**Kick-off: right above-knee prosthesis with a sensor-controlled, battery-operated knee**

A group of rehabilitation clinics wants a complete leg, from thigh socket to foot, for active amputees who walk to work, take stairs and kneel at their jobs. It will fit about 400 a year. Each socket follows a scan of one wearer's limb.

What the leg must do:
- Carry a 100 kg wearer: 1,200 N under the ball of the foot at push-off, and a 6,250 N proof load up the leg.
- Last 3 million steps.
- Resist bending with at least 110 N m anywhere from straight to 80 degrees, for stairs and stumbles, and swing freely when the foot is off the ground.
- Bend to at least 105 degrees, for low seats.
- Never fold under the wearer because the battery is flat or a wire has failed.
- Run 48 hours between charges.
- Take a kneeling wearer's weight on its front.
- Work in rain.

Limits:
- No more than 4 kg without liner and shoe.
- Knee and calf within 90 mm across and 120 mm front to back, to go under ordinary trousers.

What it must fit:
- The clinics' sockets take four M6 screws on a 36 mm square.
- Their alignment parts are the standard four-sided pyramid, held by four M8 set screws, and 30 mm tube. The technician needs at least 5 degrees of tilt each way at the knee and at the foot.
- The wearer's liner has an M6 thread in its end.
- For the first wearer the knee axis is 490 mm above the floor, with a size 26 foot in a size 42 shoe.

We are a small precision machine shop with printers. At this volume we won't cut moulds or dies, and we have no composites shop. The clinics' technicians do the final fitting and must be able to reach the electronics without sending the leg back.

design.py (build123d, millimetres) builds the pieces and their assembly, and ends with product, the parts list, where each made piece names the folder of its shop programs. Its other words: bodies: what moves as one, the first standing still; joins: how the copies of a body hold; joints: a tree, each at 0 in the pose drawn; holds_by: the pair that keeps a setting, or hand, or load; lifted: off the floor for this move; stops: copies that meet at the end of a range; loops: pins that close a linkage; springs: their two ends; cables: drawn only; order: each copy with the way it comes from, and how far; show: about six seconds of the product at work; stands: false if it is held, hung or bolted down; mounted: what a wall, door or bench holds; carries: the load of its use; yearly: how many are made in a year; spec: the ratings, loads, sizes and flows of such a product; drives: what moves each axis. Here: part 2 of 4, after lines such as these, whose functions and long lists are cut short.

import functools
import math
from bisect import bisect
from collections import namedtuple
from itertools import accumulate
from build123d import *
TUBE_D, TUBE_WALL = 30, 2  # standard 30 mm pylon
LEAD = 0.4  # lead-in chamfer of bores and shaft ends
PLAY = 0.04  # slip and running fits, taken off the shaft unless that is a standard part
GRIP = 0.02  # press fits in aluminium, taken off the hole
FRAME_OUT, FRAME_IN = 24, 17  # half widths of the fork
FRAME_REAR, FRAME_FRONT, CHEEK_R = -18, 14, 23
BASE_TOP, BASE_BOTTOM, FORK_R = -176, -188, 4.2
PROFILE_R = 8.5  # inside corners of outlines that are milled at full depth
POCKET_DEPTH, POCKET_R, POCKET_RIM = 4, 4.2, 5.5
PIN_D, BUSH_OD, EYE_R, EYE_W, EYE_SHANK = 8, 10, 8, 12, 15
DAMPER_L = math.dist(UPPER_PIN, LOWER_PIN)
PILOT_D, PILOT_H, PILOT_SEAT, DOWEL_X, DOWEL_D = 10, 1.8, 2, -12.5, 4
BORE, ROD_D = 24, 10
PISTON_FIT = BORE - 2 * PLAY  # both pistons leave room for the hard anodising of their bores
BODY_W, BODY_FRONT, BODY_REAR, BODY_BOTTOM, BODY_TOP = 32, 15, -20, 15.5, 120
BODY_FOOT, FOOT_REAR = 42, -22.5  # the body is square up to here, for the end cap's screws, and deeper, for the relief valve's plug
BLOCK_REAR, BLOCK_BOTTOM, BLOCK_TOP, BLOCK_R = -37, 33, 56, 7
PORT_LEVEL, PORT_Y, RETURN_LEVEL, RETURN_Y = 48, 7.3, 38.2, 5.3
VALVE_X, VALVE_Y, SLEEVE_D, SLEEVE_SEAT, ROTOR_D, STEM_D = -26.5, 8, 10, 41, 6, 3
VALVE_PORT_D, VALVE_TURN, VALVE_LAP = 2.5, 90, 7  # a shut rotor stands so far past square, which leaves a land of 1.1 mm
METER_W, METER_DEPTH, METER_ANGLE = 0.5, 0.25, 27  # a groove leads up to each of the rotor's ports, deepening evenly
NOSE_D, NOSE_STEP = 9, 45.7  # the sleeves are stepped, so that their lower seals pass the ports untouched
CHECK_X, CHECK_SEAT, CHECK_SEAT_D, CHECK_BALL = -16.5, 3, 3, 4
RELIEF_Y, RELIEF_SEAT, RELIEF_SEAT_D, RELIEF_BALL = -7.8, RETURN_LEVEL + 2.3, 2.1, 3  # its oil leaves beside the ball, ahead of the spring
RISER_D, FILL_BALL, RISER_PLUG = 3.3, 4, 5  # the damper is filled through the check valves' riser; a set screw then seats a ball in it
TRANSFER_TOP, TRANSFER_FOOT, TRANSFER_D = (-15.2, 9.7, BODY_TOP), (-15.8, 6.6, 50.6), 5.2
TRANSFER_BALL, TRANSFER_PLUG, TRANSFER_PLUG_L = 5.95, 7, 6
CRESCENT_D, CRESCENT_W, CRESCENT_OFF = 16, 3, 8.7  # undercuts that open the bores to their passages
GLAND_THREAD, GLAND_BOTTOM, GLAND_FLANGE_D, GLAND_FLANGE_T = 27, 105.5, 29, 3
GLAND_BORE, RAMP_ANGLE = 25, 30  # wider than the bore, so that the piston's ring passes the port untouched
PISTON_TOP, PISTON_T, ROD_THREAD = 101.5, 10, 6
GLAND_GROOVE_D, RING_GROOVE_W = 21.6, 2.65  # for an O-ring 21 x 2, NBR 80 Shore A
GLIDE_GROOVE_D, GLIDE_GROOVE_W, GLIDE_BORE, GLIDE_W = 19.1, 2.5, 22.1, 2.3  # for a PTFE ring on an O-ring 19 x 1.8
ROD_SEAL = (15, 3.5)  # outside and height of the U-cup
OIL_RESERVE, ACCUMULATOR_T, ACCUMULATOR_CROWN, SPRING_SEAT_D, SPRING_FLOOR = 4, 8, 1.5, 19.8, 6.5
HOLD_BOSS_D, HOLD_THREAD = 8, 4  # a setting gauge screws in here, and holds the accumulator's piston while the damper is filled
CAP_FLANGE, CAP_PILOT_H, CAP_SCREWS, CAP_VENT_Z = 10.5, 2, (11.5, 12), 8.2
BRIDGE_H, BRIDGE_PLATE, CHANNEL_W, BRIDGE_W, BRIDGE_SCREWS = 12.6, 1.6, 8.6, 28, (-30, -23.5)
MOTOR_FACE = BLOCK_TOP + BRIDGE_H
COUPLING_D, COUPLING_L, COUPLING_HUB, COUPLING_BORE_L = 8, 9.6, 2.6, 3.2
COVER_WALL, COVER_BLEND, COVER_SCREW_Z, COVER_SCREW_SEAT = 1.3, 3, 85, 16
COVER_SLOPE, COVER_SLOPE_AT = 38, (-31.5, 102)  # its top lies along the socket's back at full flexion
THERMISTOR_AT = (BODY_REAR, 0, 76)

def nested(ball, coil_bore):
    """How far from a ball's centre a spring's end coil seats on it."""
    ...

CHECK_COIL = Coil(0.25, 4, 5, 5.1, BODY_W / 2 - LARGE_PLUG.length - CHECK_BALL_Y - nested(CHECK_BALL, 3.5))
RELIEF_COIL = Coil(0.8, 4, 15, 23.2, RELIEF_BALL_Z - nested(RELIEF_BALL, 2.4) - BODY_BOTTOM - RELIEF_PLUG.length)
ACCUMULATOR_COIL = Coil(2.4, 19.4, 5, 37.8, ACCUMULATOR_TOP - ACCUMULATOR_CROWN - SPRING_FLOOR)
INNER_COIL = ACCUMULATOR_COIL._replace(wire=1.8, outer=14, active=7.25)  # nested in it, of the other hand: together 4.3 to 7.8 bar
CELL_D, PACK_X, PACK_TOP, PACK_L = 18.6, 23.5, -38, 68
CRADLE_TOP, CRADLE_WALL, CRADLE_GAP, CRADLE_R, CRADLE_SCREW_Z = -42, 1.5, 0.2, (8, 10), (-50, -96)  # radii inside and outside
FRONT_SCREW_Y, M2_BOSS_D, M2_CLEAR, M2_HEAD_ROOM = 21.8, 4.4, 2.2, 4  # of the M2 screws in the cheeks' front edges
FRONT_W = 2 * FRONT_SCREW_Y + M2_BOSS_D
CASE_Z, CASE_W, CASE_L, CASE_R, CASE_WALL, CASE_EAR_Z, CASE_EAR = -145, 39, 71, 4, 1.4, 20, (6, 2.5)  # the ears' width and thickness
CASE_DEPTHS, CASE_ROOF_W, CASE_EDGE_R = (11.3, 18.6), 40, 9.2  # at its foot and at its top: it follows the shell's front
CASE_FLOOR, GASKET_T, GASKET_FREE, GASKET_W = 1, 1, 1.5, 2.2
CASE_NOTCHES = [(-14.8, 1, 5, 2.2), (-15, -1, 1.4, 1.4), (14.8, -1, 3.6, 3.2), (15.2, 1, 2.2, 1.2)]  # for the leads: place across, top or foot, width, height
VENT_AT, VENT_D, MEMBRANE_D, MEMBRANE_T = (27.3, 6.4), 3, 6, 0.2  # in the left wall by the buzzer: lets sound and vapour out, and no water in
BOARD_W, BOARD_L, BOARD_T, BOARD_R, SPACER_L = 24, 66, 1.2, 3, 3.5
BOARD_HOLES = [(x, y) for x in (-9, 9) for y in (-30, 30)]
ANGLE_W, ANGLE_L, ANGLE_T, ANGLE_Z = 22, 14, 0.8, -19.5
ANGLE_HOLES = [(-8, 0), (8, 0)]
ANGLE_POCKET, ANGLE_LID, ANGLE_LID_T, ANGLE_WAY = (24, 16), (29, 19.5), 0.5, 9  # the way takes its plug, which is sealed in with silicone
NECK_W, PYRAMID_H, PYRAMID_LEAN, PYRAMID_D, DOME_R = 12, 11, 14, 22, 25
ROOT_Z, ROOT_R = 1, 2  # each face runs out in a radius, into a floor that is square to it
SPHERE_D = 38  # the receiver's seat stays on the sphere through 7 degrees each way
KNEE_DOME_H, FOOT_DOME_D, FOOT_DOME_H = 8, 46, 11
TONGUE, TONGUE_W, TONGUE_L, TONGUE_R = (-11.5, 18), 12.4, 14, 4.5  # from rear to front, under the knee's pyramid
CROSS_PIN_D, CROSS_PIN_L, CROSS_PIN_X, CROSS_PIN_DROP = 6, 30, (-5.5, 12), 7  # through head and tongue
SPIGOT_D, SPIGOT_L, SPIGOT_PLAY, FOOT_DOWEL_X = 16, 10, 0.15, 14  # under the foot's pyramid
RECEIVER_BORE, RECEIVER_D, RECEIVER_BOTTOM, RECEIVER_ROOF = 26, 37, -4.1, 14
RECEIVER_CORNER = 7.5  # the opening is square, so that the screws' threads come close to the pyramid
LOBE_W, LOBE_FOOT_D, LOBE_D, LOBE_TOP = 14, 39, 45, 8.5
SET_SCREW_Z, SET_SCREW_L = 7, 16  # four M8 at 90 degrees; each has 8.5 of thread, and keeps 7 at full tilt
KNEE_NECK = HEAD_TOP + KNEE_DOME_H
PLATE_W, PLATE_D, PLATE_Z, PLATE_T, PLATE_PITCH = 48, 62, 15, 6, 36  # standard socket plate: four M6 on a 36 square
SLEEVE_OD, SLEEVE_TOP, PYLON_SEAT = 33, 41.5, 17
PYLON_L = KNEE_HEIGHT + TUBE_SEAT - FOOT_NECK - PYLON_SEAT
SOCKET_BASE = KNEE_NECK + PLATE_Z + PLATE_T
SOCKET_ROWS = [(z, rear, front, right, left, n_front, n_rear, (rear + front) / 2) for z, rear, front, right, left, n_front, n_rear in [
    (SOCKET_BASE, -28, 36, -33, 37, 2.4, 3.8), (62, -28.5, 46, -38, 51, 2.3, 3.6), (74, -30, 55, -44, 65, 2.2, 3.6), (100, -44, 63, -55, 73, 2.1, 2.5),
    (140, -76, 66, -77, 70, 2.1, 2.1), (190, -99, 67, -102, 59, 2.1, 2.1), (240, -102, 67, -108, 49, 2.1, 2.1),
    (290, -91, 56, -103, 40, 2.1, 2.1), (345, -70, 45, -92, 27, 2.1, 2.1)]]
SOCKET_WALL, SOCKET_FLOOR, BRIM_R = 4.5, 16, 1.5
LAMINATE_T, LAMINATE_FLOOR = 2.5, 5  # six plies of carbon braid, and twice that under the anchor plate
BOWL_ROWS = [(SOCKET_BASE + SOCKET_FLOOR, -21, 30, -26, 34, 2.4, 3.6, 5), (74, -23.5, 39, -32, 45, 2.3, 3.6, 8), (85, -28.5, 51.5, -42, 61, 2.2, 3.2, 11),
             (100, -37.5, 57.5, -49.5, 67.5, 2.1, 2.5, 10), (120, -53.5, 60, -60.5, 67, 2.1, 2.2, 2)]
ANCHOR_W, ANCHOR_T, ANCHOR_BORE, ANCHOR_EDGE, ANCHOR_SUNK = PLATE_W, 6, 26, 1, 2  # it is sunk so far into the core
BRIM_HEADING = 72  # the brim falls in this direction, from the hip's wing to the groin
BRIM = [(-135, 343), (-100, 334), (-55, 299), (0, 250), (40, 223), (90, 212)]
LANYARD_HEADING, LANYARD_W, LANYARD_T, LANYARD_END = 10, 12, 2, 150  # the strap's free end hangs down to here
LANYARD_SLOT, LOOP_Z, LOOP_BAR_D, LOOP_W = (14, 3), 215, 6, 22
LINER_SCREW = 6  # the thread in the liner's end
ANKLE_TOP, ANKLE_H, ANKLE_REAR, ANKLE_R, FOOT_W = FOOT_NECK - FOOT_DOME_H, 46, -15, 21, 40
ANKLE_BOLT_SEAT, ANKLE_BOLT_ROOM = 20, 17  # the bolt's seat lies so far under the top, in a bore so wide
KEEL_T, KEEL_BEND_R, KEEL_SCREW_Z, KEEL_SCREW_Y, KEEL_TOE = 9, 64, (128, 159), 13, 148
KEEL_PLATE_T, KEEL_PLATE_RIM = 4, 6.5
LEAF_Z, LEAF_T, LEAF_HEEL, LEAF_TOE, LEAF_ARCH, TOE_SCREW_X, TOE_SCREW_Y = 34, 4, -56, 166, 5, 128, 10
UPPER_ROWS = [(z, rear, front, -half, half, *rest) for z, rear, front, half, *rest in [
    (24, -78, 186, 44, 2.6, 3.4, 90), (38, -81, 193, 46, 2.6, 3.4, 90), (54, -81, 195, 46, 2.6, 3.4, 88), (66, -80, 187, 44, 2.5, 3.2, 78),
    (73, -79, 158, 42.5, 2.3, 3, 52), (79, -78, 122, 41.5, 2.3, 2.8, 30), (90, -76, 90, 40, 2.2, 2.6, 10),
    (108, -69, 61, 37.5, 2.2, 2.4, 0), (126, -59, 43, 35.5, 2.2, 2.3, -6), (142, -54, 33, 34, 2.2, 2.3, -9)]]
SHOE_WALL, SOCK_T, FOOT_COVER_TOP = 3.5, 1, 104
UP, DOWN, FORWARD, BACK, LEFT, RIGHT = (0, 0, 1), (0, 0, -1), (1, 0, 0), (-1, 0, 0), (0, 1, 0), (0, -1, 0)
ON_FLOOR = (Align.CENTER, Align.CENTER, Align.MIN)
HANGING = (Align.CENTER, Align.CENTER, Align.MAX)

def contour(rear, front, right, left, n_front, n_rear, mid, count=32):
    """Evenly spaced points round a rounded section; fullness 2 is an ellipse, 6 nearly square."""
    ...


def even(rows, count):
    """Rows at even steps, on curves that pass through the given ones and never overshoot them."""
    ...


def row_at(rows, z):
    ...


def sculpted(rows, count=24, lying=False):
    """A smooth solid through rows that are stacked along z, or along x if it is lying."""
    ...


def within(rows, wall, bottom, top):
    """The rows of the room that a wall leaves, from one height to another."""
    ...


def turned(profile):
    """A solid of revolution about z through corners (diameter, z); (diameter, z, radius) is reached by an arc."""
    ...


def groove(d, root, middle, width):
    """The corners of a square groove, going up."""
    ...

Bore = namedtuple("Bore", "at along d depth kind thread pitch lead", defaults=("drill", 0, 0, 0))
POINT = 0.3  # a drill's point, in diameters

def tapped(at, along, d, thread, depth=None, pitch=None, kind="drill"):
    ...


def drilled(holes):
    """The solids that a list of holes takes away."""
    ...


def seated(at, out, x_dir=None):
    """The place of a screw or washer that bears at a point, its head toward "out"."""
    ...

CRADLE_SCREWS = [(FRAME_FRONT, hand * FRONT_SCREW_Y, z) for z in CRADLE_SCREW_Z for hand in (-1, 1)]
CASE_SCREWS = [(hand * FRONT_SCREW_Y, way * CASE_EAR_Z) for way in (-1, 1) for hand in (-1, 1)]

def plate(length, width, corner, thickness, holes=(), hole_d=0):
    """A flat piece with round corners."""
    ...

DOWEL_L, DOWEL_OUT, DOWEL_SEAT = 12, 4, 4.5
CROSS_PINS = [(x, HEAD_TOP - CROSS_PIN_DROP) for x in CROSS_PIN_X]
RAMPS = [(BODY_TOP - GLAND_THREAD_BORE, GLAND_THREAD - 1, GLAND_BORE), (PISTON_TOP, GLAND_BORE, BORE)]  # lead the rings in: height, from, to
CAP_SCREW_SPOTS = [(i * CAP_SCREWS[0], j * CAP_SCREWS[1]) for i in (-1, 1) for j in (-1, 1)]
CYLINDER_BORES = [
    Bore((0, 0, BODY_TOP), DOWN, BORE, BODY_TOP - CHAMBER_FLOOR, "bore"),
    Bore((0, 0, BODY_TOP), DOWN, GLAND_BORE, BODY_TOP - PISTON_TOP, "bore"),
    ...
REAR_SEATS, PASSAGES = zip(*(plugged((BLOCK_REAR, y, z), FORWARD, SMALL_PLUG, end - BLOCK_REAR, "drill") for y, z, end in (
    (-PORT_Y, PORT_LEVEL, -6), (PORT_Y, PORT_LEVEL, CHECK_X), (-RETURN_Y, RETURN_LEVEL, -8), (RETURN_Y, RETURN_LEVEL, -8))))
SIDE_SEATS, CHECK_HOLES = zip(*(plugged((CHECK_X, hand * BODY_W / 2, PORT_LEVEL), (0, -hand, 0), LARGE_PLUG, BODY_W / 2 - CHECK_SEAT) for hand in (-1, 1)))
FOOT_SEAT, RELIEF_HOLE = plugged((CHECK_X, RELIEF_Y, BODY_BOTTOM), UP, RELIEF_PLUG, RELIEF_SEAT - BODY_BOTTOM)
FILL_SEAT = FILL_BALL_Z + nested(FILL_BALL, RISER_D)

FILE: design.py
RISER_HOLE = tapped((CHECK_X, 0, BODY_BOTTOM), UP, RISER_PLUG, RISER_PLUG + 1.5, FILL_SEAT - BODY_BOTTOM, kind="flat")
TRANSFER_WAY, TRANSFER_BALL_DEPTH = (Vector(TRANSFER_FOOT) - TRANSFER_TOP).normalized(), TRANSFER_PLUG_L + TRANSFER_BALL / 2
TRANSFER_SEAT = TRANSFER_BALL_DEPTH + nested(TRANSFER_BALL, TRANSFER_D)
TRANSFER_HOLES = [tapped(TRANSFER_TOP, tuple(TRANSFER_WAY), TRANSFER_PLUG, TRANSFER_PLUG_L + 1.5, TRANSFER_SEAT - POINT * (TRANSFER_PLUG - 1 - TRANSFER_D)),
                  Bore(TRANSFER_TOP, tuple(TRANSFER_WAY), TRANSFER_D, math.dist(TRANSFER_TOP, TRANSFER_FOOT))]
RELIEF_PORT = Bore((CHECK_X, RELIEF_Y, RELIEF_SEAT), UP, RELIEF_SEAT_D, PORT_LEVEL - RELIEF_SEAT - 2)
HEAD_ROOM = Bore((BRIDGE_SCREWS[1], 0, BODY_BOTTOM), UP, 6.5, BLOCK_BOTTOM - BODY_BOTTOM, "flat")  # for the front screw of the motor bridge
CYLINDER_HOLES = [
    *REAR_SEATS, *PASSAGES, *SIDE_SEATS, *CHECK_HOLES, FOOT_SEAT, RELIEF_HOLE, RISER_HOLE,
    Bore((CHECK_X, 0, FILL_SEAT), UP, RISER_D, PORT_LEVEL - FILL_SEAT),
    Bore((CHECK_X, -CHECK_SEAT, PORT_LEVEL), LEFT, CHECK_SEAT_D, 2 * CHECK_SEAT + 1),
    *(tapped((x, y, BODY_BOTTOM), UP, 3, 11) for x, y in CAP_SCREW_SPOTS),
    *(Bore((x, 0, BLOCK_BOTTOM), UP, 3.4, BLOCK_TOP - BLOCK_BOTTOM + 0.5) for x in BRIDGE_SCREWS),
    tapped((BODY_REAR, 0, COVER_SCREW_Z), FORWARD, 2.5, 4.8, 6),
    Bore(THERMISTOR_AT, FORWARD, 3, 5),
]
SLEEVE_LEADS = [Bore((VALVE_X, y, BLOCK_TOP), DOWN, SLEEVE_D, 1, "lead", lead=LEAD) for y in (-VALVE_Y, VALVE_Y)]
# Middle of each crescent: it opens the rod side to the transfer passage, and the accumulator to the check valves' riser.
ROD_PORT = Vector(TRANSFER_TOP) + TRANSFER_WAY * ((GLAND_BOTTOM + PISTON_TOP) / 2 - BODY_TOP) / TRANSFER_WAY.Z
CRESCENTS = [tuple(Vector(ROD_PORT.X, ROD_PORT.Y).normalized() * CRESCENT_OFF + (0, 0, ROD_PORT.Z)), (-CRESCENT_OFF, 0, RETURN_LEVEL)]


def make_cylinder():
    with BuildPart() as body:
        with BuildSketch(Plane.XY.offset(BODY_BOTTOM)):
            with Locations((FOOT_REAR, 0)):
                Rectangle(BODY_FRONT - FOOT_REAR, BODY_W, align=(Align.MIN, Align.CENTER))
        extrude(amount=BODY_FOOT - BODY_BOTTOM)
        with BuildSketch(Plane.XY.offset(BODY_FOOT)) as barrel:
            with Locations((BODY_REAR, 0)):
                Rectangle(BODY_FRONT - BODY_REAR, BODY_W, align=(Align.MIN, Align.CENTER))
            fillet(barrel.vertices().group_by(Axis.X)[-1], BODY_FRONT)
        extrude(amount=BODY_TOP - BODY_FOOT)
        with BuildSketch(Plane.XY.offset(BLOCK_BOTTOM)) as block:
            with Locations((BLOCK_REAR, 0)):
                Rectangle(BODY_REAR - BLOCK_REAR + 2, BODY_W, align=(Align.MIN, Align.CENTER))
            fillet(block.vertices().group_by(Axis.X)[0], BLOCK_R)
        extrude(amount=BLOCK_TOP - BLOCK_BOTTOM)
        add(drilled(CYLINDER_BORES), mode=Mode.SUBTRACT)
        for z, wide, narrow in RAMPS:
            with Locations((0, 0, z)):
                Cone(narrow / 2, wide / 2, (wide - narrow) / 2 / math.tan(math.radians(RAMP_ANGLE)), align=HANGING, mode=Mode.SUBTRACT)
        with Locations(*CRESCENTS):
            Cylinder(CRESCENT_D / 2, CRESCENT_W, mode=Mode.SUBTRACT)
        for cut in drilled([HEAD_ROOM, *CYLINDER_HOLES, RELIEF_PORT, *TRANSFER_HOLES, *SLEEVE_LEADS]):
            add(cut, mode=Mode.SUBTRACT)
    return body.part


EAR_W = 2 * FRAME_IN - 2.2  # between the flanges of its bushes
CAP_UNDERSIDE, FILL_WAY = BODY_BOTTOM - CAP_FLANGE, CHECK_X + RISER_PLUG / 2 + 0.5
END_CAP_HOLES = [
    Bore((0, -EAR_W / 2, 0), LEFT, BUSH_OD, EAR_W, "ream", lead=LEAD),
    Bore((0, EAR_W / 2, 0), RIGHT, BUSH_OD, 1, "lead", lead=LEAD),
    *(Bore((x, y, BODY_BOTTOM), DOWN, 3.4, CAP_FLANGE) for x, y in CAP_SCREW_SPOTS),
    Bore((0, 0, BODY_BOTTOM + CAP_PILOT_H), DOWN, SPRING_SEAT_D, BODY_BOTTOM + CAP_PILOT_H - SPRING_FLOOR, "pocket", lead=LEAD),
]
CAP_VENT = Bore((BODY_FRONT, 0, CAP_VENT_Z), BACK, VENT_D, BODY_FRONT - SPRING_SEAT_D / 2 + 1)  # the springs' room breathes at its floor, through a membrane


def make_end_cap():
    with BuildPart() as cap:
        with BuildSketch(Plane.XZ):
            Circle(EYE_R)
            Rectangle(2 * EYE_R, CAP_UNDERSIDE, align=(Align.CENTER, Align.MIN))
            with Locations((0, CAP_UNDERSIDE)):
                Rectangle(2 * BODY_FRONT, CAP_FLANGE, align=(Align.CENTER, Align.MIN))
        extrude(amount=EAR_W / 2, both=True)
        with Locations((0, 0, BODY_BOTTOM)):
            Cylinder((BORE - PLAY) / 2, CAP_PILOT_H, align=ON_FLOOR)
        with Locations((FILL_WAY - FORK_R, 0, BODY_BOTTOM)):  # leaves the filling plug free
            Cylinder(FORK_R, CAP_FLANGE, align=HANGING, mode=Mode.SUBTRACT)
        add(drilled([*END_CAP_HOLES, CAP_VENT]), mode=Mode.SUBTRACT)
    return cap.part


GLAND_TOP = BODY_TOP + GLAND_FLANGE_T
GLAND_RING_Z, GUIDE_OD, GUIDE_L, WIPER_D, WIPER_L = GLAND_BOTTOM + 3.5, 16, 8, 14, 2.5
ROD_SEAL_HEEL = GLAND_BOTTOM + GUIDE_L + ROD_SEAL[1] + 0.5  # the seal goes in from below, and the guide bush closes its groove
GLAND_THREAD_Z, GLAND_RELIEF_D = (BODY_TOP - 5.8, BODY_TOP - 1.5), GLAND_THREAD - 1.6
GLAND_FIT, ROD_CLEAR_D = GLAND_BORE - PLAY, ROD_D + 0.1
GLAND_PROFILE = [
    (GUIDE_OD + 2 * LEAD, GLAND_BOTTOM), (GLAND_FIT - 1.2, GLAND_BOTTOM), (GLAND_FIT, GLAND_BOTTOM + 0.6),
    *groove(GLAND_FIT, GLAND_GROOVE_D, GLAND_RING_Z, RING_GROOVE_W), (GLAND_FIT, GLAND_THREAD_Z[0] - 0.3),
    (GLAND_THREAD, GLAND_THREAD_Z[0] + 0.7), (GLAND_THREAD, GLAND_THREAD_Z[1]),
    (GLAND_RELIEF_D, GLAND_THREAD_Z[1]), (GLAND_RELIEF_D, BODY_TOP), (GLAND_FLANGE_D, BODY_TOP),
    (GLAND_FLANGE_D, GLAND_TOP - LEAD), (GLAND_FLANGE_D - 2 * LEAD, GLAND_TOP), (WIPER_D + 2 * LEAD, GLAND_TOP), (WIPER_D, GLAND_TOP - LEAD),
    (WIPER_D, GLAND_TOP - WIPER_L), (ROD_CLEAR_D, GLAND_TOP - WIPER_L), (ROD_CLEAR_D, ROD_SEAL_HEEL), (ROD_SEAL[0], ROD_SEAL_HEEL),
    (ROD_SEAL[0], GLAND_BOTTOM + GUIDE_L), (GUIDE_OD, GLAND_BOTTOM + GUIDE_L), (GUIDE_OD, GLAND_BOTTOM + LEAD)]
GLAND_HOLES = [Bore((0, y, GLAND_TOP), DOWN, 2.5, 2.5) for y in (-10, 10)]  # for a pin spanner


def make_gland():
    with BuildPart() as gland:
        add(turned(GLAND_PROFILE))
        add(drilled(GLAND_HOLES), mode=Mode.SUBTRACT)
    return gland.part


PISTON_PROFILE = [(ROD_THREAD, 0), (PISTON_FIT - 1.2, 0), (PISTON_FIT, 0.6), *groove(PISTON_FIT, GLIDE_GROOVE_D, PISTON_T / 2, GLIDE_GROOVE_W),
                  (PISTON_FIT, PISTON_T - 0.6), (PISTON_FIT - 1.2, PISTON_T), (ROD_THREAD, PISTON_T)]
PISTON_HOLES = [Bore((0, y, 0), UP, 2.5, 2.5) for y in (-7.5, 7.5)]  # for a pin spanner


def make_piston():
    with BuildPart() as piston:
        add(turned(PISTON_PROFILE))
        add(drilled(PISTON_HOLES), mode=Mode.SUBTRACT)
    return piston.part


ROD_L, ROD_STUD, ROD_RELIEF = DAMPER_L - EYE_SHANK - PISTON_TOP, 9, 1.5
ROD_FIT, ROD_RELIEF_D = ROD_D - PLAY, ROD_THREAD - 1.4  # the chrome brings it to f7
ROD_END = [(0, -ROD_STUD), (ROD_RELIEF_D, -ROD_STUD), (ROD_THREAD, 0.7 - ROD_STUD), (ROD_THREAD, -ROD_RELIEF), (ROD_RELIEF_D, -ROD_RELIEF),
           (ROD_RELIEF_D, 0), (ROD_D - 0.6, 0), (ROD_FIT, 0.8)]
ROD_PROFILE = [*ROD_END, *((d, ROD_L - z) for d, z in ROD_END[::-1])]


def make_piston_rod():
    with BuildPart() as rod:
        add(turned(ROD_PROFILE))
    return rod.part


EYE_HOLES = [
    Bore((0, -EYE_W / 2, 0), LEFT, BUSH_OD, EYE_W, "ream", lead=LEAD),
    tapped((0, 0, -EYE_SHANK), UP, ROD_THREAD, EYE_SHANK - 0.5, EYE_SHANK + 1.5, 1, "flat"),
]


def make_rod_eye():
    with BuildPart() as eye:
        with BuildSketch(Plane.XZ) as outline:
            Circle(EYE_R)
            Rectangle(EYE_W + 1, EYE_SHANK, align=(Align.CENTER, Align.MAX))
            fillet(outline.vertices().filter_by(lambda v: -EYE_R < v.Y < -1), PROFILE_R)
        extrude(amount=EYE_W / 2, both=True)
        add(drilled(EYE_HOLES), mode=Mode.SUBTRACT)
    return eye.part


ACCUMULATOR_GROOVE = (21.5, 2, 2)  # root, middle and width, for an O-ring 21 x 1.5
ACCUMULATOR_PROFILE = [
    (0, 0), (PISTON_FIT - 2 * LEAD, 0), (PISTON_FIT, LEAD), *groove(PISTON_FIT, *ACCUMULATOR_GROOVE),
    (PISTON_FIT, ACCUMULATOR_T - 2.5), (PISTON_FIT - 3, ACCUMULATOR_T), (0, ACCUMULATOR_T)]
SPRING_SEAT_DEPTH = ACCUMULATOR_T - ACCUMULATOR_CROWN
HOLD_HOLE = tapped((0, 0, 0), UP, HOLD_THREAD, 5, SPRING_SEAT_DEPTH - 0.2, kind="flat")


def make_accumulator_piston():
    with BuildPart() as piston:
        add(turned(ACCUMULATOR_PROFILE))
        with BuildSketch():  # the springs' seat
            Circle(SPRING_SEAT_D / 2)
            Circle(HOLD_BOSS_D / 2, mode=Mode.SUBTRACT)
        extrude(amount=SPRING_SEAT_DEPTH, mode=Mode.SUBTRACT)
        add(drilled([HOLD_HOLE]), mode=Mode.SUBTRACT)
    return piston.part


def ring(outer, inner, length):
    with BuildPart() as tube:
        with BuildSketch():
            Circle(outer / 2)
            Circle(inner / 2, mode=Mode.SUBTRACT)
        extrude(amount=length)
    return tube.part


def coil(spring):
    return ring(spring.outer, spring.outer - 2 * spring.wire, spring.fitted)


def make_accumulator_spring():
    return coil(ACCUMULATOR_COIL)


def make_inner_spring():
    return coil(INNER_COIL)


def make_check_spring():
    return coil(CHECK_COIL)


def make_relief_spring():
    return coil(RELIEF_COIL)


# Sleeve and rotor have their origin at the height of their ports. The rotor goes in from below. Its neck is drained
# into its bore, so the seal on its thin stem sees only the accumulator's pressure, and drags with 4 mN m.
# The working pressure squeezes the sleeve from outside, so the sleeve is of steel and the rotor of bronze.
SLEEVE_FIT, SLEEVE_RING_Z, SMALL_GROOVE_W, SLEEVE_TONGUE = SLEEVE_D - PLAY, 4.7, 1.3, 1
SLEEVE_ENDS = (SLEEVE_SEAT - PORT_LEVEL, BLOCK_TOP + SLEEVE_TONGUE - PORT_LEVEL)
NOSE_FIT, SHOULDER_Z, STEM_POCKET_D, STEM_CLEAR_D = NOSE_D - PLAY, 6, 4.7, STEM_D + 0.1  # for an O-ring 3 x 1
NOSE_GROOVE, OIL_GROOVE, SLEEVE_GROOVE = (7.4, -SLEEVE_RING_Z, SMALL_GROOVE_W), (7.6, 0, 4), (8.4, SLEEVE_RING_Z, SMALL_GROOVE_W)
SLEEVE_PROFILE = [(ROTOR_D + 0.6, SLEEVE_ENDS[0]), (NOSE_FIT - 0.6, SLEEVE_ENDS[0]), (NOSE_FIT, SLEEVE_ENDS[0] + 0.3), *groove(NOSE_FIT, *NOSE_GROOVE),
                  *groove(NOSE_FIT, *OIL_GROOVE)[:2], *groove(SLEEVE_FIT, *OIL_GROOVE)[2:], *groove(SLEEVE_FIT, *SLEEVE_GROOVE),
                  (SLEEVE_FIT, SLEEVE_ENDS[1]), (STEM_CLEAR_D, SLEEVE_ENDS[1]), (STEM_CLEAR_D, SHOULDER_Z + SMALL_GROOVE_W),
                  (STEM_POCKET_D, SHOULDER_Z + SMALL_GROOVE_W), (STEM_POCKET_D, SHOULDER_Z), (ROTOR_D, SHOULDER_Z), (ROTOR_D, SLEEVE_ENDS[0] + 0.3)]
SLEEVE_HOLES = [Bore((0, -SLEEVE_D / 2, 0), LEFT, VALVE_PORT_D, SLEEVE_D)]


def make_valve_sleeve():
    with BuildPart() as sleeve:
        add(turned(SLEEVE_PROFILE))
        with Locations(*((0, hand * (CHANNEL_W - 0.1 + SLEEVE_D) / 2, SLEEVE_ENDS[1]) for hand in (-1, 1))):  # the motor bridge clocks it by these flats
            Box(SLEEVE_D, SLEEVE_D, SLEEVE_TONGUE, align=HANGING, mode=Mode.SUBTRACT)
        add(drilled(SLEEVE_HOLES), mode=Mode.SUBTRACT)
    return sleeve.part


# A shut valve seals by its fit alone: each rotor is ground to its own honed sleeve, with 6 to 8 micrometres of play, and the two stay a pair.
ROTOR_FIT, STEM_FIT, ROTOR_BORE = ROTOR_D - 0.008, STEM_D - 0.02, 3.3
ROTOR_SET = VALVE_TURN / 2 + VALVE_LAP  # from the open position to the middle of the travel
ROTOR_NECK_D, ROTOR_NECK, DRAIN_Z, SHAFT_FLAT = 5.6, (3.8, SHOULDER_Z - 0.05), 4.7, 1  # the flat lies so far from the axis
ROTOR_BOTTOM, COUPLING_Z = SLEEVE_ENDS[0] + 0.5, SLEEVE_ENDS[1] + 0.1
STEM_TOP = COUPLING_Z + COUPLING_BORE_L - 0.2

ROTOR_PROFILE = [(0, ROTOR_BOTTOM), (ROTOR_FIT - 2 * LEAD, ROTOR_BOTTOM), (ROTOR_FIT, ROTOR_BOTTOM + LEAD), (ROTOR_FIT, ROTOR_NECK[0]),
                 (ROTOR_NECK_D, ROTOR_NECK[0] + 0.3), (ROTOR_NECK_D, ROTOR_NECK[1]), (STEM_FIT, ROTOR_NECK[1]), (STEM_FIT, STEM_TOP - 0.3),
                 (STEM_FIT - 0.6, STEM_TOP), (0, STEM_TOP)]
ROTOR_HOLES = [
    Bore((0, 0, ROTOR_BOTTOM), UP, ROTOR_BORE, 1.5 - ROTOR_BOTTOM),
    Bore((0, 0, ROTOR_BOTTOM), UP, 1.5, DRAIN_Z - ROTOR_BOTTOM),
    Bore((0, -ROTOR_D / 2, 0), LEFT, VALVE_PORT_D, ROTOR_D),
    Bore((0, -ROTOR_D / 2, DRAIN_Z), LEFT, 1, ROTOR_D),
]
PORT_ANGLE = math.degrees(math.asin(VALVE_PORT_D / ROTOR_D))  # half of what a port spans


def meter_floor(share):
    """A point of a metering groove's floor: share 0 at its tip, 1 at the edge of the rotor's port."""
    return Vector(0, ROTOR_FIT / 2 - METER_DEPTH * share).rotate(Axis.Z, PORT_ANGLE + METER_ANGLE * (1 - share))


def make_valve_rotor():
    with BuildPart() as rotor:
        add(turned(ROTOR_PROFILE))
        with BuildSketch(mode=Mode.PRIVATE) as meter:
            with BuildLine():
                floor = ThreePointArc(meter_floor(-0.2), meter_floor(0.5), meter_floor(1.2))
                Polyline(floor @ 1, floor @ 1 * 2, floor @ 0 * 2, floor @ 0)
            make_face()
        for turn in (0, 180):
            extrude(meter.sketch.rotate(Axis.Z, turn), amount=METER_W / 2, both=True, mode=Mode.SUBTRACT)
        with Locations(Rot(0, 0, ROTOR_SET) * Pos(-SHAFT_FLAT, 0, STEM_TOP)):  # flat for the coupling's screw
            Box(STEM_D, STEM_D, STEM_TOP - COUPLING_Z, align=(Align.MAX, Align.CENTER, Align.MAX), mode=Mode.SUBTRACT)
        add(drilled(ROTOR_HOLES), mode=Mode.SUBTRACT)
    return rotor.part


MOTOR_SCREW_PITCH, MOTOR_SCREW_HEAD, BRIDGE_L = 9, 3.2, 12.6
BRIDGE_HOLES = [
    *(Bore((VALVE_X, y, MOTOR_FACE - BRIDGE_PLATE), UP, 4.2, BRIDGE_PLATE) for y in (-VALVE_Y, VALVE_Y)),
    *(Bore((VALVE_X + way * MOTOR_SCREW_PITCH / 2, y, MOTOR_FACE - BRIDGE_PLATE), UP, 1.8, BRIDGE_PLATE, lead=(MOTOR_SCREW_HEAD - 1.8) / 2)
      for y in (-VALVE_Y, VALVE_Y) for way in (-1, 1)),
    *(tapped((x, 0, BLOCK_TOP), UP, 3, 8.5) for x in BRIDGE_SCREWS),
]


def make_motor_bridge():
    with BuildPart() as bridge:
        with BuildSketch(Plane.XY.offset(BLOCK_TOP)):
            with Locations((VALVE_X - 0.3, 0)):
                RectangleRounded(BRIDGE_L + 0.6, BRIDGE_W, 3)
        extrude(amount=BRIDGE_H)
        with Locations(*((VALVE_X, y, BLOCK_TOP) for y in (-VALVE_Y, VALVE_Y))):  # their walls are the rotors' homing stops
            Box(2 * BRIDGE_L, CHANNEL_W, BRIDGE_H - BRIDGE_PLATE, align=ON_FLOOR, mode=Mode.SUBTRACT)
        add(drilled(BRIDGE_HOLES), mode=Mode.SUBTRACT)
    return bridge.part


COVER_ROWS = [(z, rear, 0, -BODY_W / 2, BODY_W / 2, 6, fullness, BODY_REAR) for z, rear, fullness in [
    (BLOCK_TOP, BLOCK_REAR - 3, 4.2), (68, -38.8, 4), (80, -38.5, 4.3), (90, -37.8, 5.5), (97, -36, 6), (105, -34, 6)]]
COVER_FOOT, COVER_LIP = 2, 1.8  # its floor is so thick, and lies so far on the valve block
HARNESS_X, HARNESS = BLOCK_REAR - 0.8, [(-6, 1.6), (6, 1.6), (0, 1)]  # place across and size of the flexion, extension and oil leads


def cover_form(rows, wall):
    """The cover's hump with its blended top, less a wall."""
    with BuildPart() as form:
        add(sculpted(rows, 12))
        split(bisect_by=Plane((COVER_SLOPE_AT[0], 0, COVER_SLOPE_AT[1]), z_dir=Vector(UP).rotate(Axis.Y, -COVER_SLOPE)).offset(-wall), keep=Keep.BOTTOM)
        fillet(form.edges().filter_by(GeomType.LINE).sort_by(Axis.Z)[-1], 3 * COVER_BLEND - wall)
        fillet([edge for edge in form.faces().sort_by(SortBy.AREA)[-1].edges() if edge.bounding_box().min.Z > COVER_SCREW_Z], COVER_BLEND - wall)
    return form.part


def make_valve_cover():
    with BuildPart() as cover:
        add(cover_form(COVER_ROWS, 0))
        add(cover_form(within(COVER_ROWS, COVER_WALL, BLOCK_TOP + COVER_FOOT, COVER_ROWS[-1][0] - COVER_WALL), COVER_WALL), mode=Mode.SUBTRACT)
        with BuildSketch(Plane.XY.offset(BLOCK_TOP)):  # the floor is open round the motor bridge, and notched for the leads
            with Locations((BLOCK_REAR + COVER_LIP, 0)):
                RectangleRounded(BODY_W, BRIDGE_W + 0.6, BLOCK_R - COVER_LIP, align=(Align.MIN, Align.CENTER))
            for y, d in HARNESS:
                with Locations((HARNESS_X - d / 2, y)):
                    SlotOverall(2 * COVER_LIP + d, d, align=(Align.MIN, Align.CENTER))
        extrude(amount=COVER_FOOT + 0.5, mode=Mode.SUBTRACT)
        with Locations(seated((BODY_REAR, 0, COVER_SCREW_Z), BACK)):  # its screw lies between the motors
            Cylinder(2.9, BODY_REAR - COVER_ROWS[2][1] - 0.8, align=ON_FLOOR)
            Cylinder(1.45, 50, mode=Mode.SUBTRACT)
        with Locations(seated((BODY_REAR - COVER_SCREW_SEAT, 0, COVER_SCREW_Z), BACK)):
            Cylinder(2.4, 10, align=ON_FLOOR, mode=Mode.SUBTRACT)
        with Locations((BODY_REAR, 0, COVER_SCREW_Z)):
            Box(60, 60, 100, align=(Align.MIN, Align.CENTER, Align.CENTER), mode=Mode.SUBTRACT)
    return cover.part


# ================================================================ battery cradle, electronics case and boards
CRADLE_FOOT, CRADLE_FRONT, CRADLE_W = PACK_TOP - PACK_L, PACK_X + CELL_D / 2 + CRADLE_GAP, 2 * (CELL_D + CRADLE_GAP)  # inside
CRADLE_HOLES = [Bore(at, FORWARD, M2_CLEAR, CRADLE_WALL) for at in CRADLE_SCREWS]


def make_battery_cradle():
    """A guard round the cells, which passes a blow on the shin to the cheeks."""
    with BuildPart() as cradle:
        with BuildSketch(Plane.XY.offset(CRADLE_FOOT)):
            with Locations((CRADLE_FRONT + CRADLE_WALL, 0)):
                RectangleRounded(2 * CELL_D, CRADLE_W + 2 * CRADLE_WALL, CRADLE_R[1], align=(Align.MAX, Align.CENTER))
            with Locations((FRAME_FRONT, 0)):
                Rectangle(CRADLE_WALL, FRONT_W, align=(Align.MIN, Align.CENTER))
                Rectangle(2 * CELL_D, FRONT_W, align=(Align.MAX, Align.CENTER), mode=Mode.SUBTRACT)
            with Locations((CRADLE_FRONT, 0)):
                RectangleRounded(2 * CELL_D, CRADLE_W, CRADLE_R[0], align=(Align.MAX, Align.CENTER), mode=Mode.SUBTRACT)
        extrude(amount=CRADLE_TOP - CRADLE_FOOT)
        with BuildSketch(Plane.YZ.offset(FRAME_FRONT + CRADLE_WALL)):  # scallops for the screws' heads
            with Locations(*((hand * (FRONT_SCREW_Y - M2_HEAD_ROOM / 2 + PROFILE_R), z) for z in CRADLE_SCREW_Z for hand in (-1, 1))):
                Circle(PROFILE_R)
        extrude(amount=CRADLE_FRONT - FRAME_FRONT, mode=Mode.SUBTRACT)
        add(drilled(CRADLE_HOLES), mode=Mode.SUBTRACT)
    return cradle.part


# The case has its origin on the cheeks' front edges, with x to the left, y up and z forward.
CASE_SEAT = CASE_FLOOR + GASKET_T  # the bosses' tops, where the power board and the cover's ears sit
CASE_ROOF = Plane((0, 0, sum(CASE_DEPTHS) / 2), x_dir=FORWARD, z_dir=(0, CASE_DEPTHS[0] - CASE_DEPTHS[1], CASE_L))
CASE_HOLES = [*(tapped((x, y, CASE_SEAT), DOWN, 2, CASE_SEAT, CASE_SEAT) for x, y in BOARD_HOLES),
              *(Bore((x, y, CASE_SEAT), DOWN, M2_CLEAR, CASE_SEAT) for x, y in CASE_SCREWS)]


def case_outline():
    with BuildSketch() as outline:
        RectangleRounded(CASE_W, CASE_L, CASE_R)
        with Locations((0, -CASE_EAR_Z), (0, CASE_EAR_Z)):
            RectangleRounded(FRONT_W, CASE_EAR[0], M2_BOSS_D / 2)
        fillet(outline.vertices().filter_by(lambda v: abs(v.X) == CASE_W / 2 and abs(v.Y) < CASE_L / 2 - 2 * CASE_R), M2_BOSS_D / 2)
    return outline.sketch


def make_case_base():
    with BuildPart() as base:
        extrude(case_outline(), amount=CASE_FLOOR)
        with Locations(*BOARD_HOLES, *CASE_SCREWS):
            Cylinder(M2_BOSS_D / 2 - 0.1, CASE_SEAT, align=ON_FLOOR)
        add(drilled(CASE_HOLES), mode=Mode.SUBTRACT)
    return base.part


def make_case_gasket():
    with BuildPart() as gasket:  # closed-cell foam, drawn at its free thickness
        with BuildSketch():
            RectangleRounded(CASE_W, CASE_L, CASE_R)
            offset(amount=-GASKET_W, mode=Mode.SUBTRACT)
        extrude(amount=GASKET_FREE)
    return gasket.part


def case_form(wall):
    """The cover's wedge, less a wall all round."""
    with BuildPart() as form:
        with BuildSketch(Plane.XY.offset(CASE_SEAT)):
            RectangleRounded(CASE_W - 2 * wall, CASE_L - 2 * wall, CASE_R - wall)
        extrude(amount=CASE_DEPTHS[1])
        with BuildSketch(Plane(CASE_ROOF.origin - CASE_ROOF.z_dir * wall, x_dir=FORWARD, z_dir=-CASE_ROOF.y_dir)):
            RectangleRounded(CASE_ROOF_W - 2 * wall, CASE_ROOF_W, CASE_EDGE_R - wall, align=(Align.CENTER, Align.MAX))
        extrude(amount=CASE_L, both=True, mode=Mode.INTERSECT)
    return form.part


def make_case_cover():
    with BuildPart() as cover:
        extrude(case_outline().moved(Pos(0, 0, CASE_SEAT)), amount=CASE_EAR[1])
        add(case_form(0))
        add(case_form(CASE_WALL), mode=Mode.SUBTRACT)
        for x, end, width, height in CASE_NOTCHES:  # the leads are bedded in silicone here, which is left out
            with Locations((x, end * CASE_L / 2, CASE_SEAT)):
                Box(width, 2 * CASE_R, CASE_FLOOR + GASKET_FREE + height - CASE_SEAT, align=ON_FLOOR, mode=Mode.SUBTRACT)
        add(drilled(Bore((x, y, CASE_SEAT), UP, M2_CLEAR, CASE_EAR[1]) for x, y in CASE_SCREWS), mode=Mode.SUBTRACT)
        add(drilled([Bore((CASE_W / 2, *VENT_AT), BACK, VENT_D, 2 * CASE_WALL)]), mode=Mode.SUBTRACT)
    return cover.part


def make_main_board():
    return plate(BOARD_W, BOARD_L, BOARD_R, BOARD_T, BOARD_HOLES, M2_CLEAR)


def make_power_board():
    return plate(BOARD_W, BOARD_L, BOARD_R, BOARD_T, BOARD_HOLES, M2_CLEAR)


def make_angle_board():
    return plate(ANGLE_W, ANGLE_L, BOARD_R, ANGLE_T, ANGLE_HOLES, M2_CLEAR)


def make_angle_lid():
    return plate(*ANGLE_LID, POCKET_R, ANGLE_LID_T)


# ================================================================ pyramids, adapters and pylon
def dome_z(d):
    return math.sqrt(DOME_R**2 - d**2 / 4) - math.sqrt(DOME_R**2 - PYRAMID_D**2 / 4)


DOME = [(SPHERE_D, dome_z(SPHERE_D)), (PYRAMID_D, 0, DOME_R), (PYRAMID_D, PYRAMID_H - 0.6), (PYRAMID_D - 1.2, PYRAMID_H), (0, PYRAMID_H)]
TONGUE_TIP, SPIGOT_TIP, SPIGOT_FIT = -KNEE_DOME_H - TONGUE_L, -FOOT_DOME_H - SPIGOT_L, SPIGOT_D - SPIGOT_PLAY
KNEE_PYRAMID = [(0, -KNEE_DOME_H), (SPHERE_D, -KNEE_DOME_H), *DOME]
FOOT_PYRAMID = [(0, SPIGOT_TIP), (SPIGOT_FIT - 2 * LEAD, SPIGOT_TIP), (SPIGOT_FIT, SPIGOT_TIP + LEAD), (SPIGOT_FIT, -FOOT_DOME_H),
                (FOOT_DOME_D, -FOOT_DOME_H), (FOOT_DOME_D, 3.5 - FOOT_DOME_H), *DOME]
TONGUE_HOLES = [Bore((x, -TONGUE_W / 2, z - KNEE_NECK), LEFT, CROSS_PIN_D, TONGUE_W, "ream", lead=LEAD) for x, z in CROSS_PINS]
FOOT_PYRAMID_HOLES = [tapped((0, 0, SPIGOT_TIP), UP, 10, 12.3, 14.6, kind="flat"),  # the standard M10 foot bolt, class 10.9, at 55 N m
                      Bore((FOOT_DOWEL_X, 0, -FOOT_DOME_H), UP, DOWEL_D + 0.1, DOWEL_SEAT, "flat")]


def face_x(z):
    """How far a pyramid's face lies from its axis."""
    return NECK_W / 2 + z * math.tan(math.radians(PYRAMID_LEAN))


def pyramid(profile):
    with BuildPart() as adapter:
        add(turned(profile))
        for turn in range(0, 360, 90):
            with BuildSketch(Plane.XZ.rotated((0, 0, turn))):
                with Locations(Location((face_x(ROOT_Z), ROOT_Z), -PYRAMID_LEAN)):
                    RectangleRounded(PYRAMID_D, PYRAMID_D, ROOT_R, align=(Align.MIN, Align.MIN))
            extrude(amount=PYRAMID_D, both=True, mode=Mode.SUBTRACT)
    return adapter.part


def make_knee_pyramid():
    with BuildPart() as adapter:
        add(pyramid(KNEE_PYRAMID))
        with BuildSketch(Plane.XY.offset(-KNEE_DOME_H)):  # the tongue squares it to the knee's axis and takes the leg's twist
            with Locations((TONGUE[0], 0)):
                RectangleRounded(TONGUE[1] - TONGUE[0], TONGUE_W - PLAY, TONGUE_R, align=(Align.MIN, Align.CENTER))
        extrude(amount=-TONGUE_L)
        chamfer(adapter.faces().sort_by(Axis.Z)[0].edges(), LEAD)
        add(drilled(TONGUE_HOLES), mode=Mode.SUBTRACT)
    return adapter.part


def make_foot_pyramid():
    with BuildPart() as adapter:
        add(pyramid(FOOT_PYRAMID))
        add(drilled(FOOT_PYRAMID_HOLES), mode=Mode.SUBTRACT)
    return adapter.part


SET_SCREW_WAYS = [Vector(FORWARD).rotate(Axis.Y, PYRAMID_LEAN).rotate(Axis.Z, 90 * k) for k in range(4)]
SET_SCREW_ENDS = [Vector(face_x(SET_SCREW_Z), 0, SET_SCREW_Z).rotate(Axis.Z, 90 * k) + way * SET_SCREW_L
                  for k, way in enumerate(SET_SCREW_WAYS)]
RECEIVER_HOLES = [tapped(tuple(end), tuple(-way), 8, 15, 18) for end, way in zip(SET_SCREW_ENDS, SET_SCREW_WAYS)]
SEAT_D = 2 * math.sqrt(DOME_R**2 - (math.sqrt(DOME_R**2 - PYRAMID_D**2 / 4) + RECEIVER_BOTTOM) ** 2)
RECEIVER = [(RECEIVER_BORE, dome_z(RECEIVER_BORE)), (SEAT_D, RECEIVER_BOTTOM, -DOME_R), (LOBE_FOOT_D, RECEIVER_BOTTOM), (LOBE_D, LOBE_TOP)]
SOCKET_ADAPTER = [*RECEIVER, (LOBE_D, PLATE_Z), (PLATE_D, PLATE_Z), (PLATE_D, PLATE_Z + PLATE_T), (RECEIVER_BORE, PLATE_Z + PLATE_T)]
TUBE_ADAPTER = [*RECEIVER, (RECEIVER_D - 1, RECEIVER_ROOF), (SLEEVE_OD, PYLON_SEAT + 2), (SLEEVE_OD, SLEEVE_TOP - LEAD), (SLEEVE_OD - 2 * LEAD, SLEEVE_TOP),
                (TUBE_D + 0.1 + 2 * LEAD, SLEEVE_TOP), (TUBE_D + 0.1, SLEEVE_TOP - LEAD), (TUBE_D + 0.1, PYLON_SEAT),
                (RECEIVER_BORE, PYLON_SEAT)]  # the standard 30 mm pylon is bonded in
PLATE_SPOTS = [(i * PLATE_PITCH / 2, j * PLATE_PITCH / 2) for i in (-1, 1) for j in (-1, 1)]
PLATE_HOLES = [Bore((x, y, PLATE_Z), UP, 6.6, PLATE_T) for x, y in PLATE_SPOTS]


def scallops():
    """What is milled from between the four screw bosses of a receiver."""
    with BuildSketch(Plane.XY.offset(RECEIVER_BOTTOM)) as kept:
        Circle(RECEIVER_D / 2)
        Rectangle(2 * PLATE_D, LOBE_W)
        Rectangle(LOBE_W, 2 * PLATE_D)
        fillet(kept.vertices().filter_by(lambda v: math.hypot(v.X, v.Y) < RECEIVER_D), 4.2)
    with BuildSketch(Plane.XY.offset(RECEIVER_BOTTOM)) as cut:
        Circle(LOBE_D / 2 + 1)
        add(kept.sketch_local, mode=Mode.SUBTRACT)
    return cut.sketch


def opening():
    with BuildSketch(Plane.XY.offset(RECEIVER_BOTTOM)) as square:
        RectangleRounded(RECEIVER_BORE, RECEIVER_BORE, RECEIVER_CORNER)
    return square.sketch


def make_socket_adapter():
    with BuildPart() as adapter:
        add(turned(SOCKET_ADAPTER))
        Box(PLATE_W, PLATE_W, 100, mode=Mode.INTERSECT)
        extrude(scallops(), amount=PLATE_Z - RECEIVER_BOTTOM, dir=UP, mode=Mode.SUBTRACT)
        extrude(opening(), amount=PLATE_Z + PLATE_T - RECEIVER_BOTTOM, dir=UP, mode=Mode.SUBTRACT)
        add(drilled(RECEIVER_HOLES + PLATE_HOLES), mode=Mode.SUBTRACT)
    return adapter.part


def make_tube_adapter():
    with BuildPart() as adapter:
        add(turned(TUBE_ADAPTER))
        for cut in (scallops(), opening()):
            extrude(cut, amount=RECEIVER_ROOF - RECEIVER_BOTTOM, dir=UP, mode=Mode.SUBTRACT)
        add(drilled(RECEIVER_HOLES), mode=Mode.SUBTRACT)
    return adapter.part


def make_pylon():
    return ring(TUBE_D, TUBE_D - 2 * TUBE_WALL, PYLON_L)


# ================================================================ socket
ANCHOR_Z, ANCHOR_R, BOND = SOCKET_BASE + LAMINATE_FLOOR, (ANCHOR_W - PLATE_PITCH) / 2, 0.15
LEG_D, LEG_L = 11, LAMINATE_FLOOR - 0.2
LANYARD_Z = SOCKET_BASE + SOCKET_FLOOR + LANYARD_SLOT[1] / 2
LANYARD_PLANE = Plane((0, 0, 0), x_dir=Vector(FORWARD).rotate(Axis.Z, LANYARD_HEADING), z_dir=Vector(RIGHT).rotate(Axis.Z, LANYARD_HEADING))


def under_strap(z, off=0):
    """The point of the strap's plane that lies so far off the socket's outside."""
    near = [LANYARD_PLANE.to_local_coords(p) for p in contour(*row_at(SOCKET_ROWS, z)[1:], 720)]
    return Vector(max(p.X for p in near if abs(p.Z) < LANYARD_SLOT[0] / 2) + off, z)


def loop_bar():
    return under_strap(LOOP_Z, LANYARD_SLOT[1] + LOOP_BAR_D / 2)


@functools.cache
def core_form():
    return sculpted(within(even(SOCKET_ROWS, 28), LAMINATE_T, ANCHOR_Z + ANCHOR_T - ANCHOR_SUNK, SOCKET_ROWS[-1][0] + 0.5), 28)


def above_brim():
    with BuildPart() as waste:
        with BuildSketch(Plane((0, 0, 0), x_dir=Vector(FORWARD).rotate(Axis.Z, BRIM_HEADING), z_dir=Vector(RIGHT).rotate(Axis.Z, BRIM_HEADING)).offset(-150)):
            with BuildLine():
                Spline(*BRIM)
                Polyline(BRIM[-1], (BRIM[-1][0], 400), (BRIM[0][0], 400), BRIM[0])
            make_face()
        extrude(amount=300, dir=Vector(RIGHT).rotate(Axis.Z, BRIM_HEADING))
    return waste.part


def brim(shell):
    """Its inner and its outer edge."""
    return shell.faces().filter_by(GeomType.EXTRUSION).sort_by(SortBy.AREA)[-1].wires().sort_by(SortBy.LENGTH)


def socket_ways():
    with BuildPart() as ways:  # the strap's way out, and the air's as the limb goes in
        with BuildSketch(Plane((0, 0, LANYARD_Z), x_dir=LANYARD_PLANE.z_dir, z_dir=LANYARD_PLANE.x_dir)):
            SlotOverall(LANYARD_SLOT[0] + LANYARD_SLOT[1], LANYARD_SLOT[1])
        extrude(amount=under_strap(LANYARD_Z, SOCKET_WALL).X)
        with Locations((0, 0, LANYARD_Z)):
            Cylinder(ANCHOR_BORE / 2, 2 * SOCKET_FLOOR, align=HANGING)
    return ways.part


def strap_loop():
    with BuildPart() as eye:  # the strap is drawn back through it: a hank of carbon tow, its ends spread between the plies
        for hand in (-1, 1):
            with BuildSketch(LANYARD_PLANE.offset(hand * LANYARD_SLOT[0] / 2)):
                SlotArc(Edge.make_line(under_strap(LOOP_Z - LOOP_BAR_D, -2 * SOCKET_WALL), loop_bar()), LOOP_BAR_D + 1)
            extrude(amount=hand * (LOOP_W - LANYARD_SLOT[0]) / 2, dir=LANYARD_PLANE.z_dir)
        with Locations(LANYARD_PLANE * Pos(loop_bar())):
            Cylinder(LOOP_BAR_D / 2, LANYARD_SLOT[0] + 1)
    return eye.part


def anchor_form(leg):
    with BuildPart() as form:
        with BuildSketch():
            RectangleRounded(ANCHOR_W, ANCHOR_W, ANCHOR_R)
        extrude(amount=ANCHOR_T)
        with Locations(*PLATE_SPOTS):
            Cylinder(LEG_D / 2, leg, align=HANGING)
    return form.part


def make_socket():
    cavity = sculpted(BOWL_ROWS + within(even(SOCKET_ROWS, 16), SOCKET_WALL, BOWL_ROWS[-1][0] + 20, SOCKET_ROWS[-1][0] + 1), 36)
    with BuildPart() as socket:  # printed in place of a plaster cast, it stays in as the lining
        add(core_form())
        add(cavity, mode=Mode.SUBTRACT)
        add(above_brim(), mode=Mode.SUBTRACT)
        fillet(brim(socket)[0].edges(), BRIM_R)  # the brim bears on skin
        with BuildSketch(Plane.XY.offset(ANCHOR_Z)):
            RectangleRounded(ANCHOR_W + 2 * BOND, ANCHOR_W + 2 * BOND, ANCHOR_R + BOND)
        extrude(amount=ANCHOR_T, mode=Mode.SUBTRACT)
        add(socket_ways(), mode=Mode.SUBTRACT)
    return socket.part


def socket_laminate():
    with BuildPart() as laminate:  # its plies are laid up dry and wetted out under vacuum; they are drawn as one
        add(sculpted(SOCKET_ROWS, 28))
        add(strap_loop())
        add(core_form(), mode=Mode.SUBTRACT)
        add(above_brim(), mode=Mode.SUBTRACT)
        fillet(brim(laminate)[-1].edges(), BRIM_R)
        for cut in (Pos(0, 0, ANCHOR_Z) * anchor_form(LAMINATE_FLOOR + 1), socket_ways()):
            add(cut, mode=Mode.SUBTRACT)
    return laminate.part


ANCHOR_HOLES = [*(tapped((x, y, -LEG_L), UP, 6, LEG_L + ANCHOR_T, LEG_L + ANCHOR_T) for x, y in PLATE_SPOTS), Bore((0, 0, ANCHOR_T), DOWN, ANCHOR_BORE, ANCHOR_T, "pocket")]


def make_anchor_plate():
    """Its four legs key it in the laminate's floor. They end short of the adapter, so that the screws squeeze that floor."""
    with BuildPart() as anchor:
        add(anchor_form(LEG_L))
        chamfer(anchor.faces().sort_by(Axis.Z)[-1].edges(), ANCHOR_EDGE)
        chamfer(anchor.edges().group_by(Axis.Z)[0], LEAD)
        add(drilled(ANCHOR_HOLES), mode=Mode.SUBTRACT)
    return anchor.part


def make_lanyard():
    """The liner's hook-and-loop strap: out through the slot, up to the loop, and back down onto itself."""
    lying, bar, out = LANYARD_SLOT[1] / 2, loop_bar(), under_strap(LANYARD_Z)
    rising = (under_strap(LOOP_Z) - under_strap(LOOP_Z - 10)).normalized()
    over = rising.rotate(Axis.Z, -90) * (LOOP_BAR_D / 2 + LANYARD_T / 2)
    with BuildPart() as strap:
        with BuildSketch(LANYARD_PLANE):
            with BuildLine():
                Line((-LANYARD_W / 2 - 2, LANYARD_Z), out - (1, 0))
                bend = JernArc(out - (1, 0), (1, 0), 2 * lying, 75)
                Spline(bend @ 1, *(under_strap(z, lying - 0.3) for z in range(round(LANYARD_Z) + 20, LOOP_Z - 20, 20)), bar - over, tangents=(bend % 1, rising))
                ThreePointArc(bar - over, bar + rising * over.length, bar + over)
                Spline(bar + over, under_strap(LOOP_Z - 45, lying + LANYARD_T), under_strap(LANYARD_END, 3 * LANYARD_T), tangents=(-rising, (0.3, -1)))
                offset(amount=LANYARD_T / 2)
            make_face()
            Polygon(*(under_strap(LOOP_Z - drop, lying + off) for drop, off in ((48, 0), (48, LANYARD_T), (36, LANYARD_T), (36, 0))), align=None)  # hooked on itself
        extrude(amount=LANYARD_W / 2, both=True)
        with Locations((0, 0, LANYARD_Z)):
            Cylinder(LINER_SCREW / 2, 2 * LANYARD_T, mode=Mode.SUBTRACT)
    return strap.part


# ================================================================ foot, sock and shoe
KEEL_SCREWS = [(y, z) for z in KEEL_SCREW_Z for y in (-KEEL_SCREW_Y, KEEL_SCREW_Y)]  # the upper pair takes toe loads, the lower heel loads
ANKLE_HOLES = [Bore((0, 0, 0), DOWN, SPIGOT_D, SPIGOT_L + 0.5, "pocket", lead=LEAD), Bore((0, 0, -SPIGOT_L - 0.5), DOWN, 10.5, ANKLE_BOLT_SEAT - SPIGOT_L),
               Bore((0, 0, -ANKLE_H), UP, ANKLE_BOLT_ROOM, ANKLE_H - ANKLE_BOLT_SEAT, "flat"),
               Bore((FOOT_DOWEL_X, 0, 0), DOWN, DOWEL_D - GRIP, DOWEL_L - DOWEL_OUT + 1, "step", lead=LEAD),
               *(tapped((ANKLE_REAR, y, z - ANKLE_TOP), FORWARD, 6, 13.5) for y, z in KEEL_SCREWS)]


def make_ankle_block():
    with BuildPart() as block:
        with BuildSketch():
            Circle(ANKLE_R)
            Rectangle(ANKLE_R, 2 * ANKLE_R, align=(Align.MAX, Align.CENTER))
            with Locations((ANKLE_REAR, 0)):
                RectangleRounded(2 * ANKLE_R, FOOT_W, 2, align=(Align.MIN, Align.CENTER), mode=Mode.INTERSECT)
        extrude(amount=-ANKLE_H)
        add(drilled(ANKLE_HOLES), mode=Mode.SUBTRACT)
    return block.part


KEEL_PLATE_Z = sum(KEEL_SCREW_Z) / 2
KEEL_PLATE = (2 * (KEEL_SCREW_Y + KEEL_PLATE_RIM), KEEL_SCREW_Z[1] - KEEL_SCREW_Z[0] + 2 * KEEL_PLATE_RIM, KEEL_PLATE_RIM)


def make_keel_plate():
    return plate(*KEEL_PLATE, KEEL_PLATE_T, [(y, z - KEEL_PLATE_Z) for y, z in KEEL_SCREWS], 6.6)  # spreads the screws' force over the laminate


TOE_SCREWS = [(TOE_SCREW_X, y) for y in (-TOE_SCREW_Y, TOE_SCREW_Y)]
KEEL_REAR, KEEL_SOLE, KEEL_FLAT = ANKLE_REAR - KEEL_T, LEAF_Z + LEAF_T, 108


def keel_profile():
    """A J of carbon: upright behind the ankle block, round the heel's bend, flat on the forefoot."""
    knee = KEEL_SOLE + KEEL_BEND_R + 16
    with BuildSketch(Plane.XZ) as profile:
        with BuildLine():
            Polyline((KEEL_REAR, knee), (KEEL_REAR, ANKLE_TOP - 1), (ANKLE_REAR, ANKLE_TOP - 1), (ANKLE_REAR, knee))
            Spline((ANKLE_REAR, knee), (26, KEEL_SOLE + 21), (KEEL_FLAT, KEEL_SOLE + LEAF_T), tangents=((0, -1), (1, 0)))
            Polyline((KEEL_FLAT, KEEL_SOLE + LEAF_T), (KEEL_TOE, KEEL_SOLE + LEAF_T), (KEEL_TOE, KEEL_SOLE), (KEEL_FLAT, KEEL_SOLE))
            Spline((KEEL_REAR, knee), (22, KEEL_SOLE + 14), (KEEL_FLAT, KEEL_SOLE), tangents=((0, -1), (1, 0)))
        make_face()
    return profile.sketch


def leaf_profile():
    with BuildSketch(Plane.XZ) as profile:
        with BuildLine():
            for z in (LEAF_Z, KEEL_SOLE):
                Line((LEAF_HEEL, z), (-10, z))
                Spline((-10, z), (35, z + LEAF_ARCH), (80, z), tangents=((1, 0), (1, 0)))
                Line((80, z), (LEAF_TOE, z))
            for x in (LEAF_HEEL, LEAF_TOE):
                Line((x, LEAF_Z), (x, KEEL_SOLE))
        make_face()
    return profile.sketch


def make_keel():
    with BuildPart() as keel:
        extrude(keel_profile(), amount=FOOT_W / 2, both=True)
        add(drilled([*(Bore((KEEL_REAR, y, z), FORWARD, 6.6, KEEL_T) for y, z in KEEL_SCREWS),
                     *(Bore((x, y, KEEL_SOLE), UP, 5.5, LEAF_T + 1) for x, y in TOE_SCREWS)]), mode=Mode.SUBTRACT)
    return keel.part


def make_sole_leaf():
    with BuildPart() as leaf:
        extrude(leaf_profile(), amount=FOOT_W / 2, both=True)
        fillet(leaf.edges().filter_by(Axis.Z).filter_by(lambda e: abs(e.center().X - (LEAF_HEEL + LEAF_TOE) / 2) > 100), FOOT_W / 2 - 2)
        add(drilled(Bore((x, y, LEAF_Z), UP, 5.5, LEAF_T, lead=2.85) for x, y in TOE_SCREWS), mode=Mode.SUBTRACT)
    return leaf.part


def make_heel_wedge():
    with BuildPart() as wedge:  # rubber between the two leaves
        with BuildSketch(Plane.XZ):
            Polygon((-30, KEEL_SOLE), (-12, KEEL_SOLE), (10, KEEL_SOLE + 16), (6, KEEL_SOLE + 26), (-6, KEEL_SOLE + 40), (-18, KEEL_SOLE + 36), align=None)
        extrude(amount=FOOT_W / 2 - 4, both=True)
        extrude(keel_profile(), amount=FOOT_W / 2, both=True, mode=Mode.SUBTRACT)
    return wedge.part


@functools.cache
def last(depth):
    """The shoe's upper, less so much all round: its lining, the sock, the foot's cover."""
    bottom, top = UPPER_ROWS[0][0], UPPER_ROWS[-1][0]
    return sculpted(within(UPPER_ROWS, depth, bottom + depth, top) if depth else UPPER_ROWS, 22)


def make_foot_cover():
    with BuildPart() as cover:
        add(last(SHOE_WALL + SOCK_T))
        split(bisect_by=Plane.XY.offset(FOOT_COVER_TOP), keep=Keep.BOTTOM)
        with BuildSketch(Plane.XZ):
            Polygon((LEAF_HEEL - 1, LEAF_Z), (LEAF_TOE + 1, LEAF_Z), (LEAF_TOE + 1, LEAF_Z + 12), (120, LEAF_Z + 22), (60, LEAF_Z + 42),
                    (26, FOOT_COVER_TOP + 1), (-38, FOOT_COVER_TOP + 1), (LEAF_HEEL - 1, LEAF_Z + 12), align=None)
        extrude(amount=FOOT_W / 2 + 0.5, both=True, mode=Mode.SUBTRACT)
    return cover.part
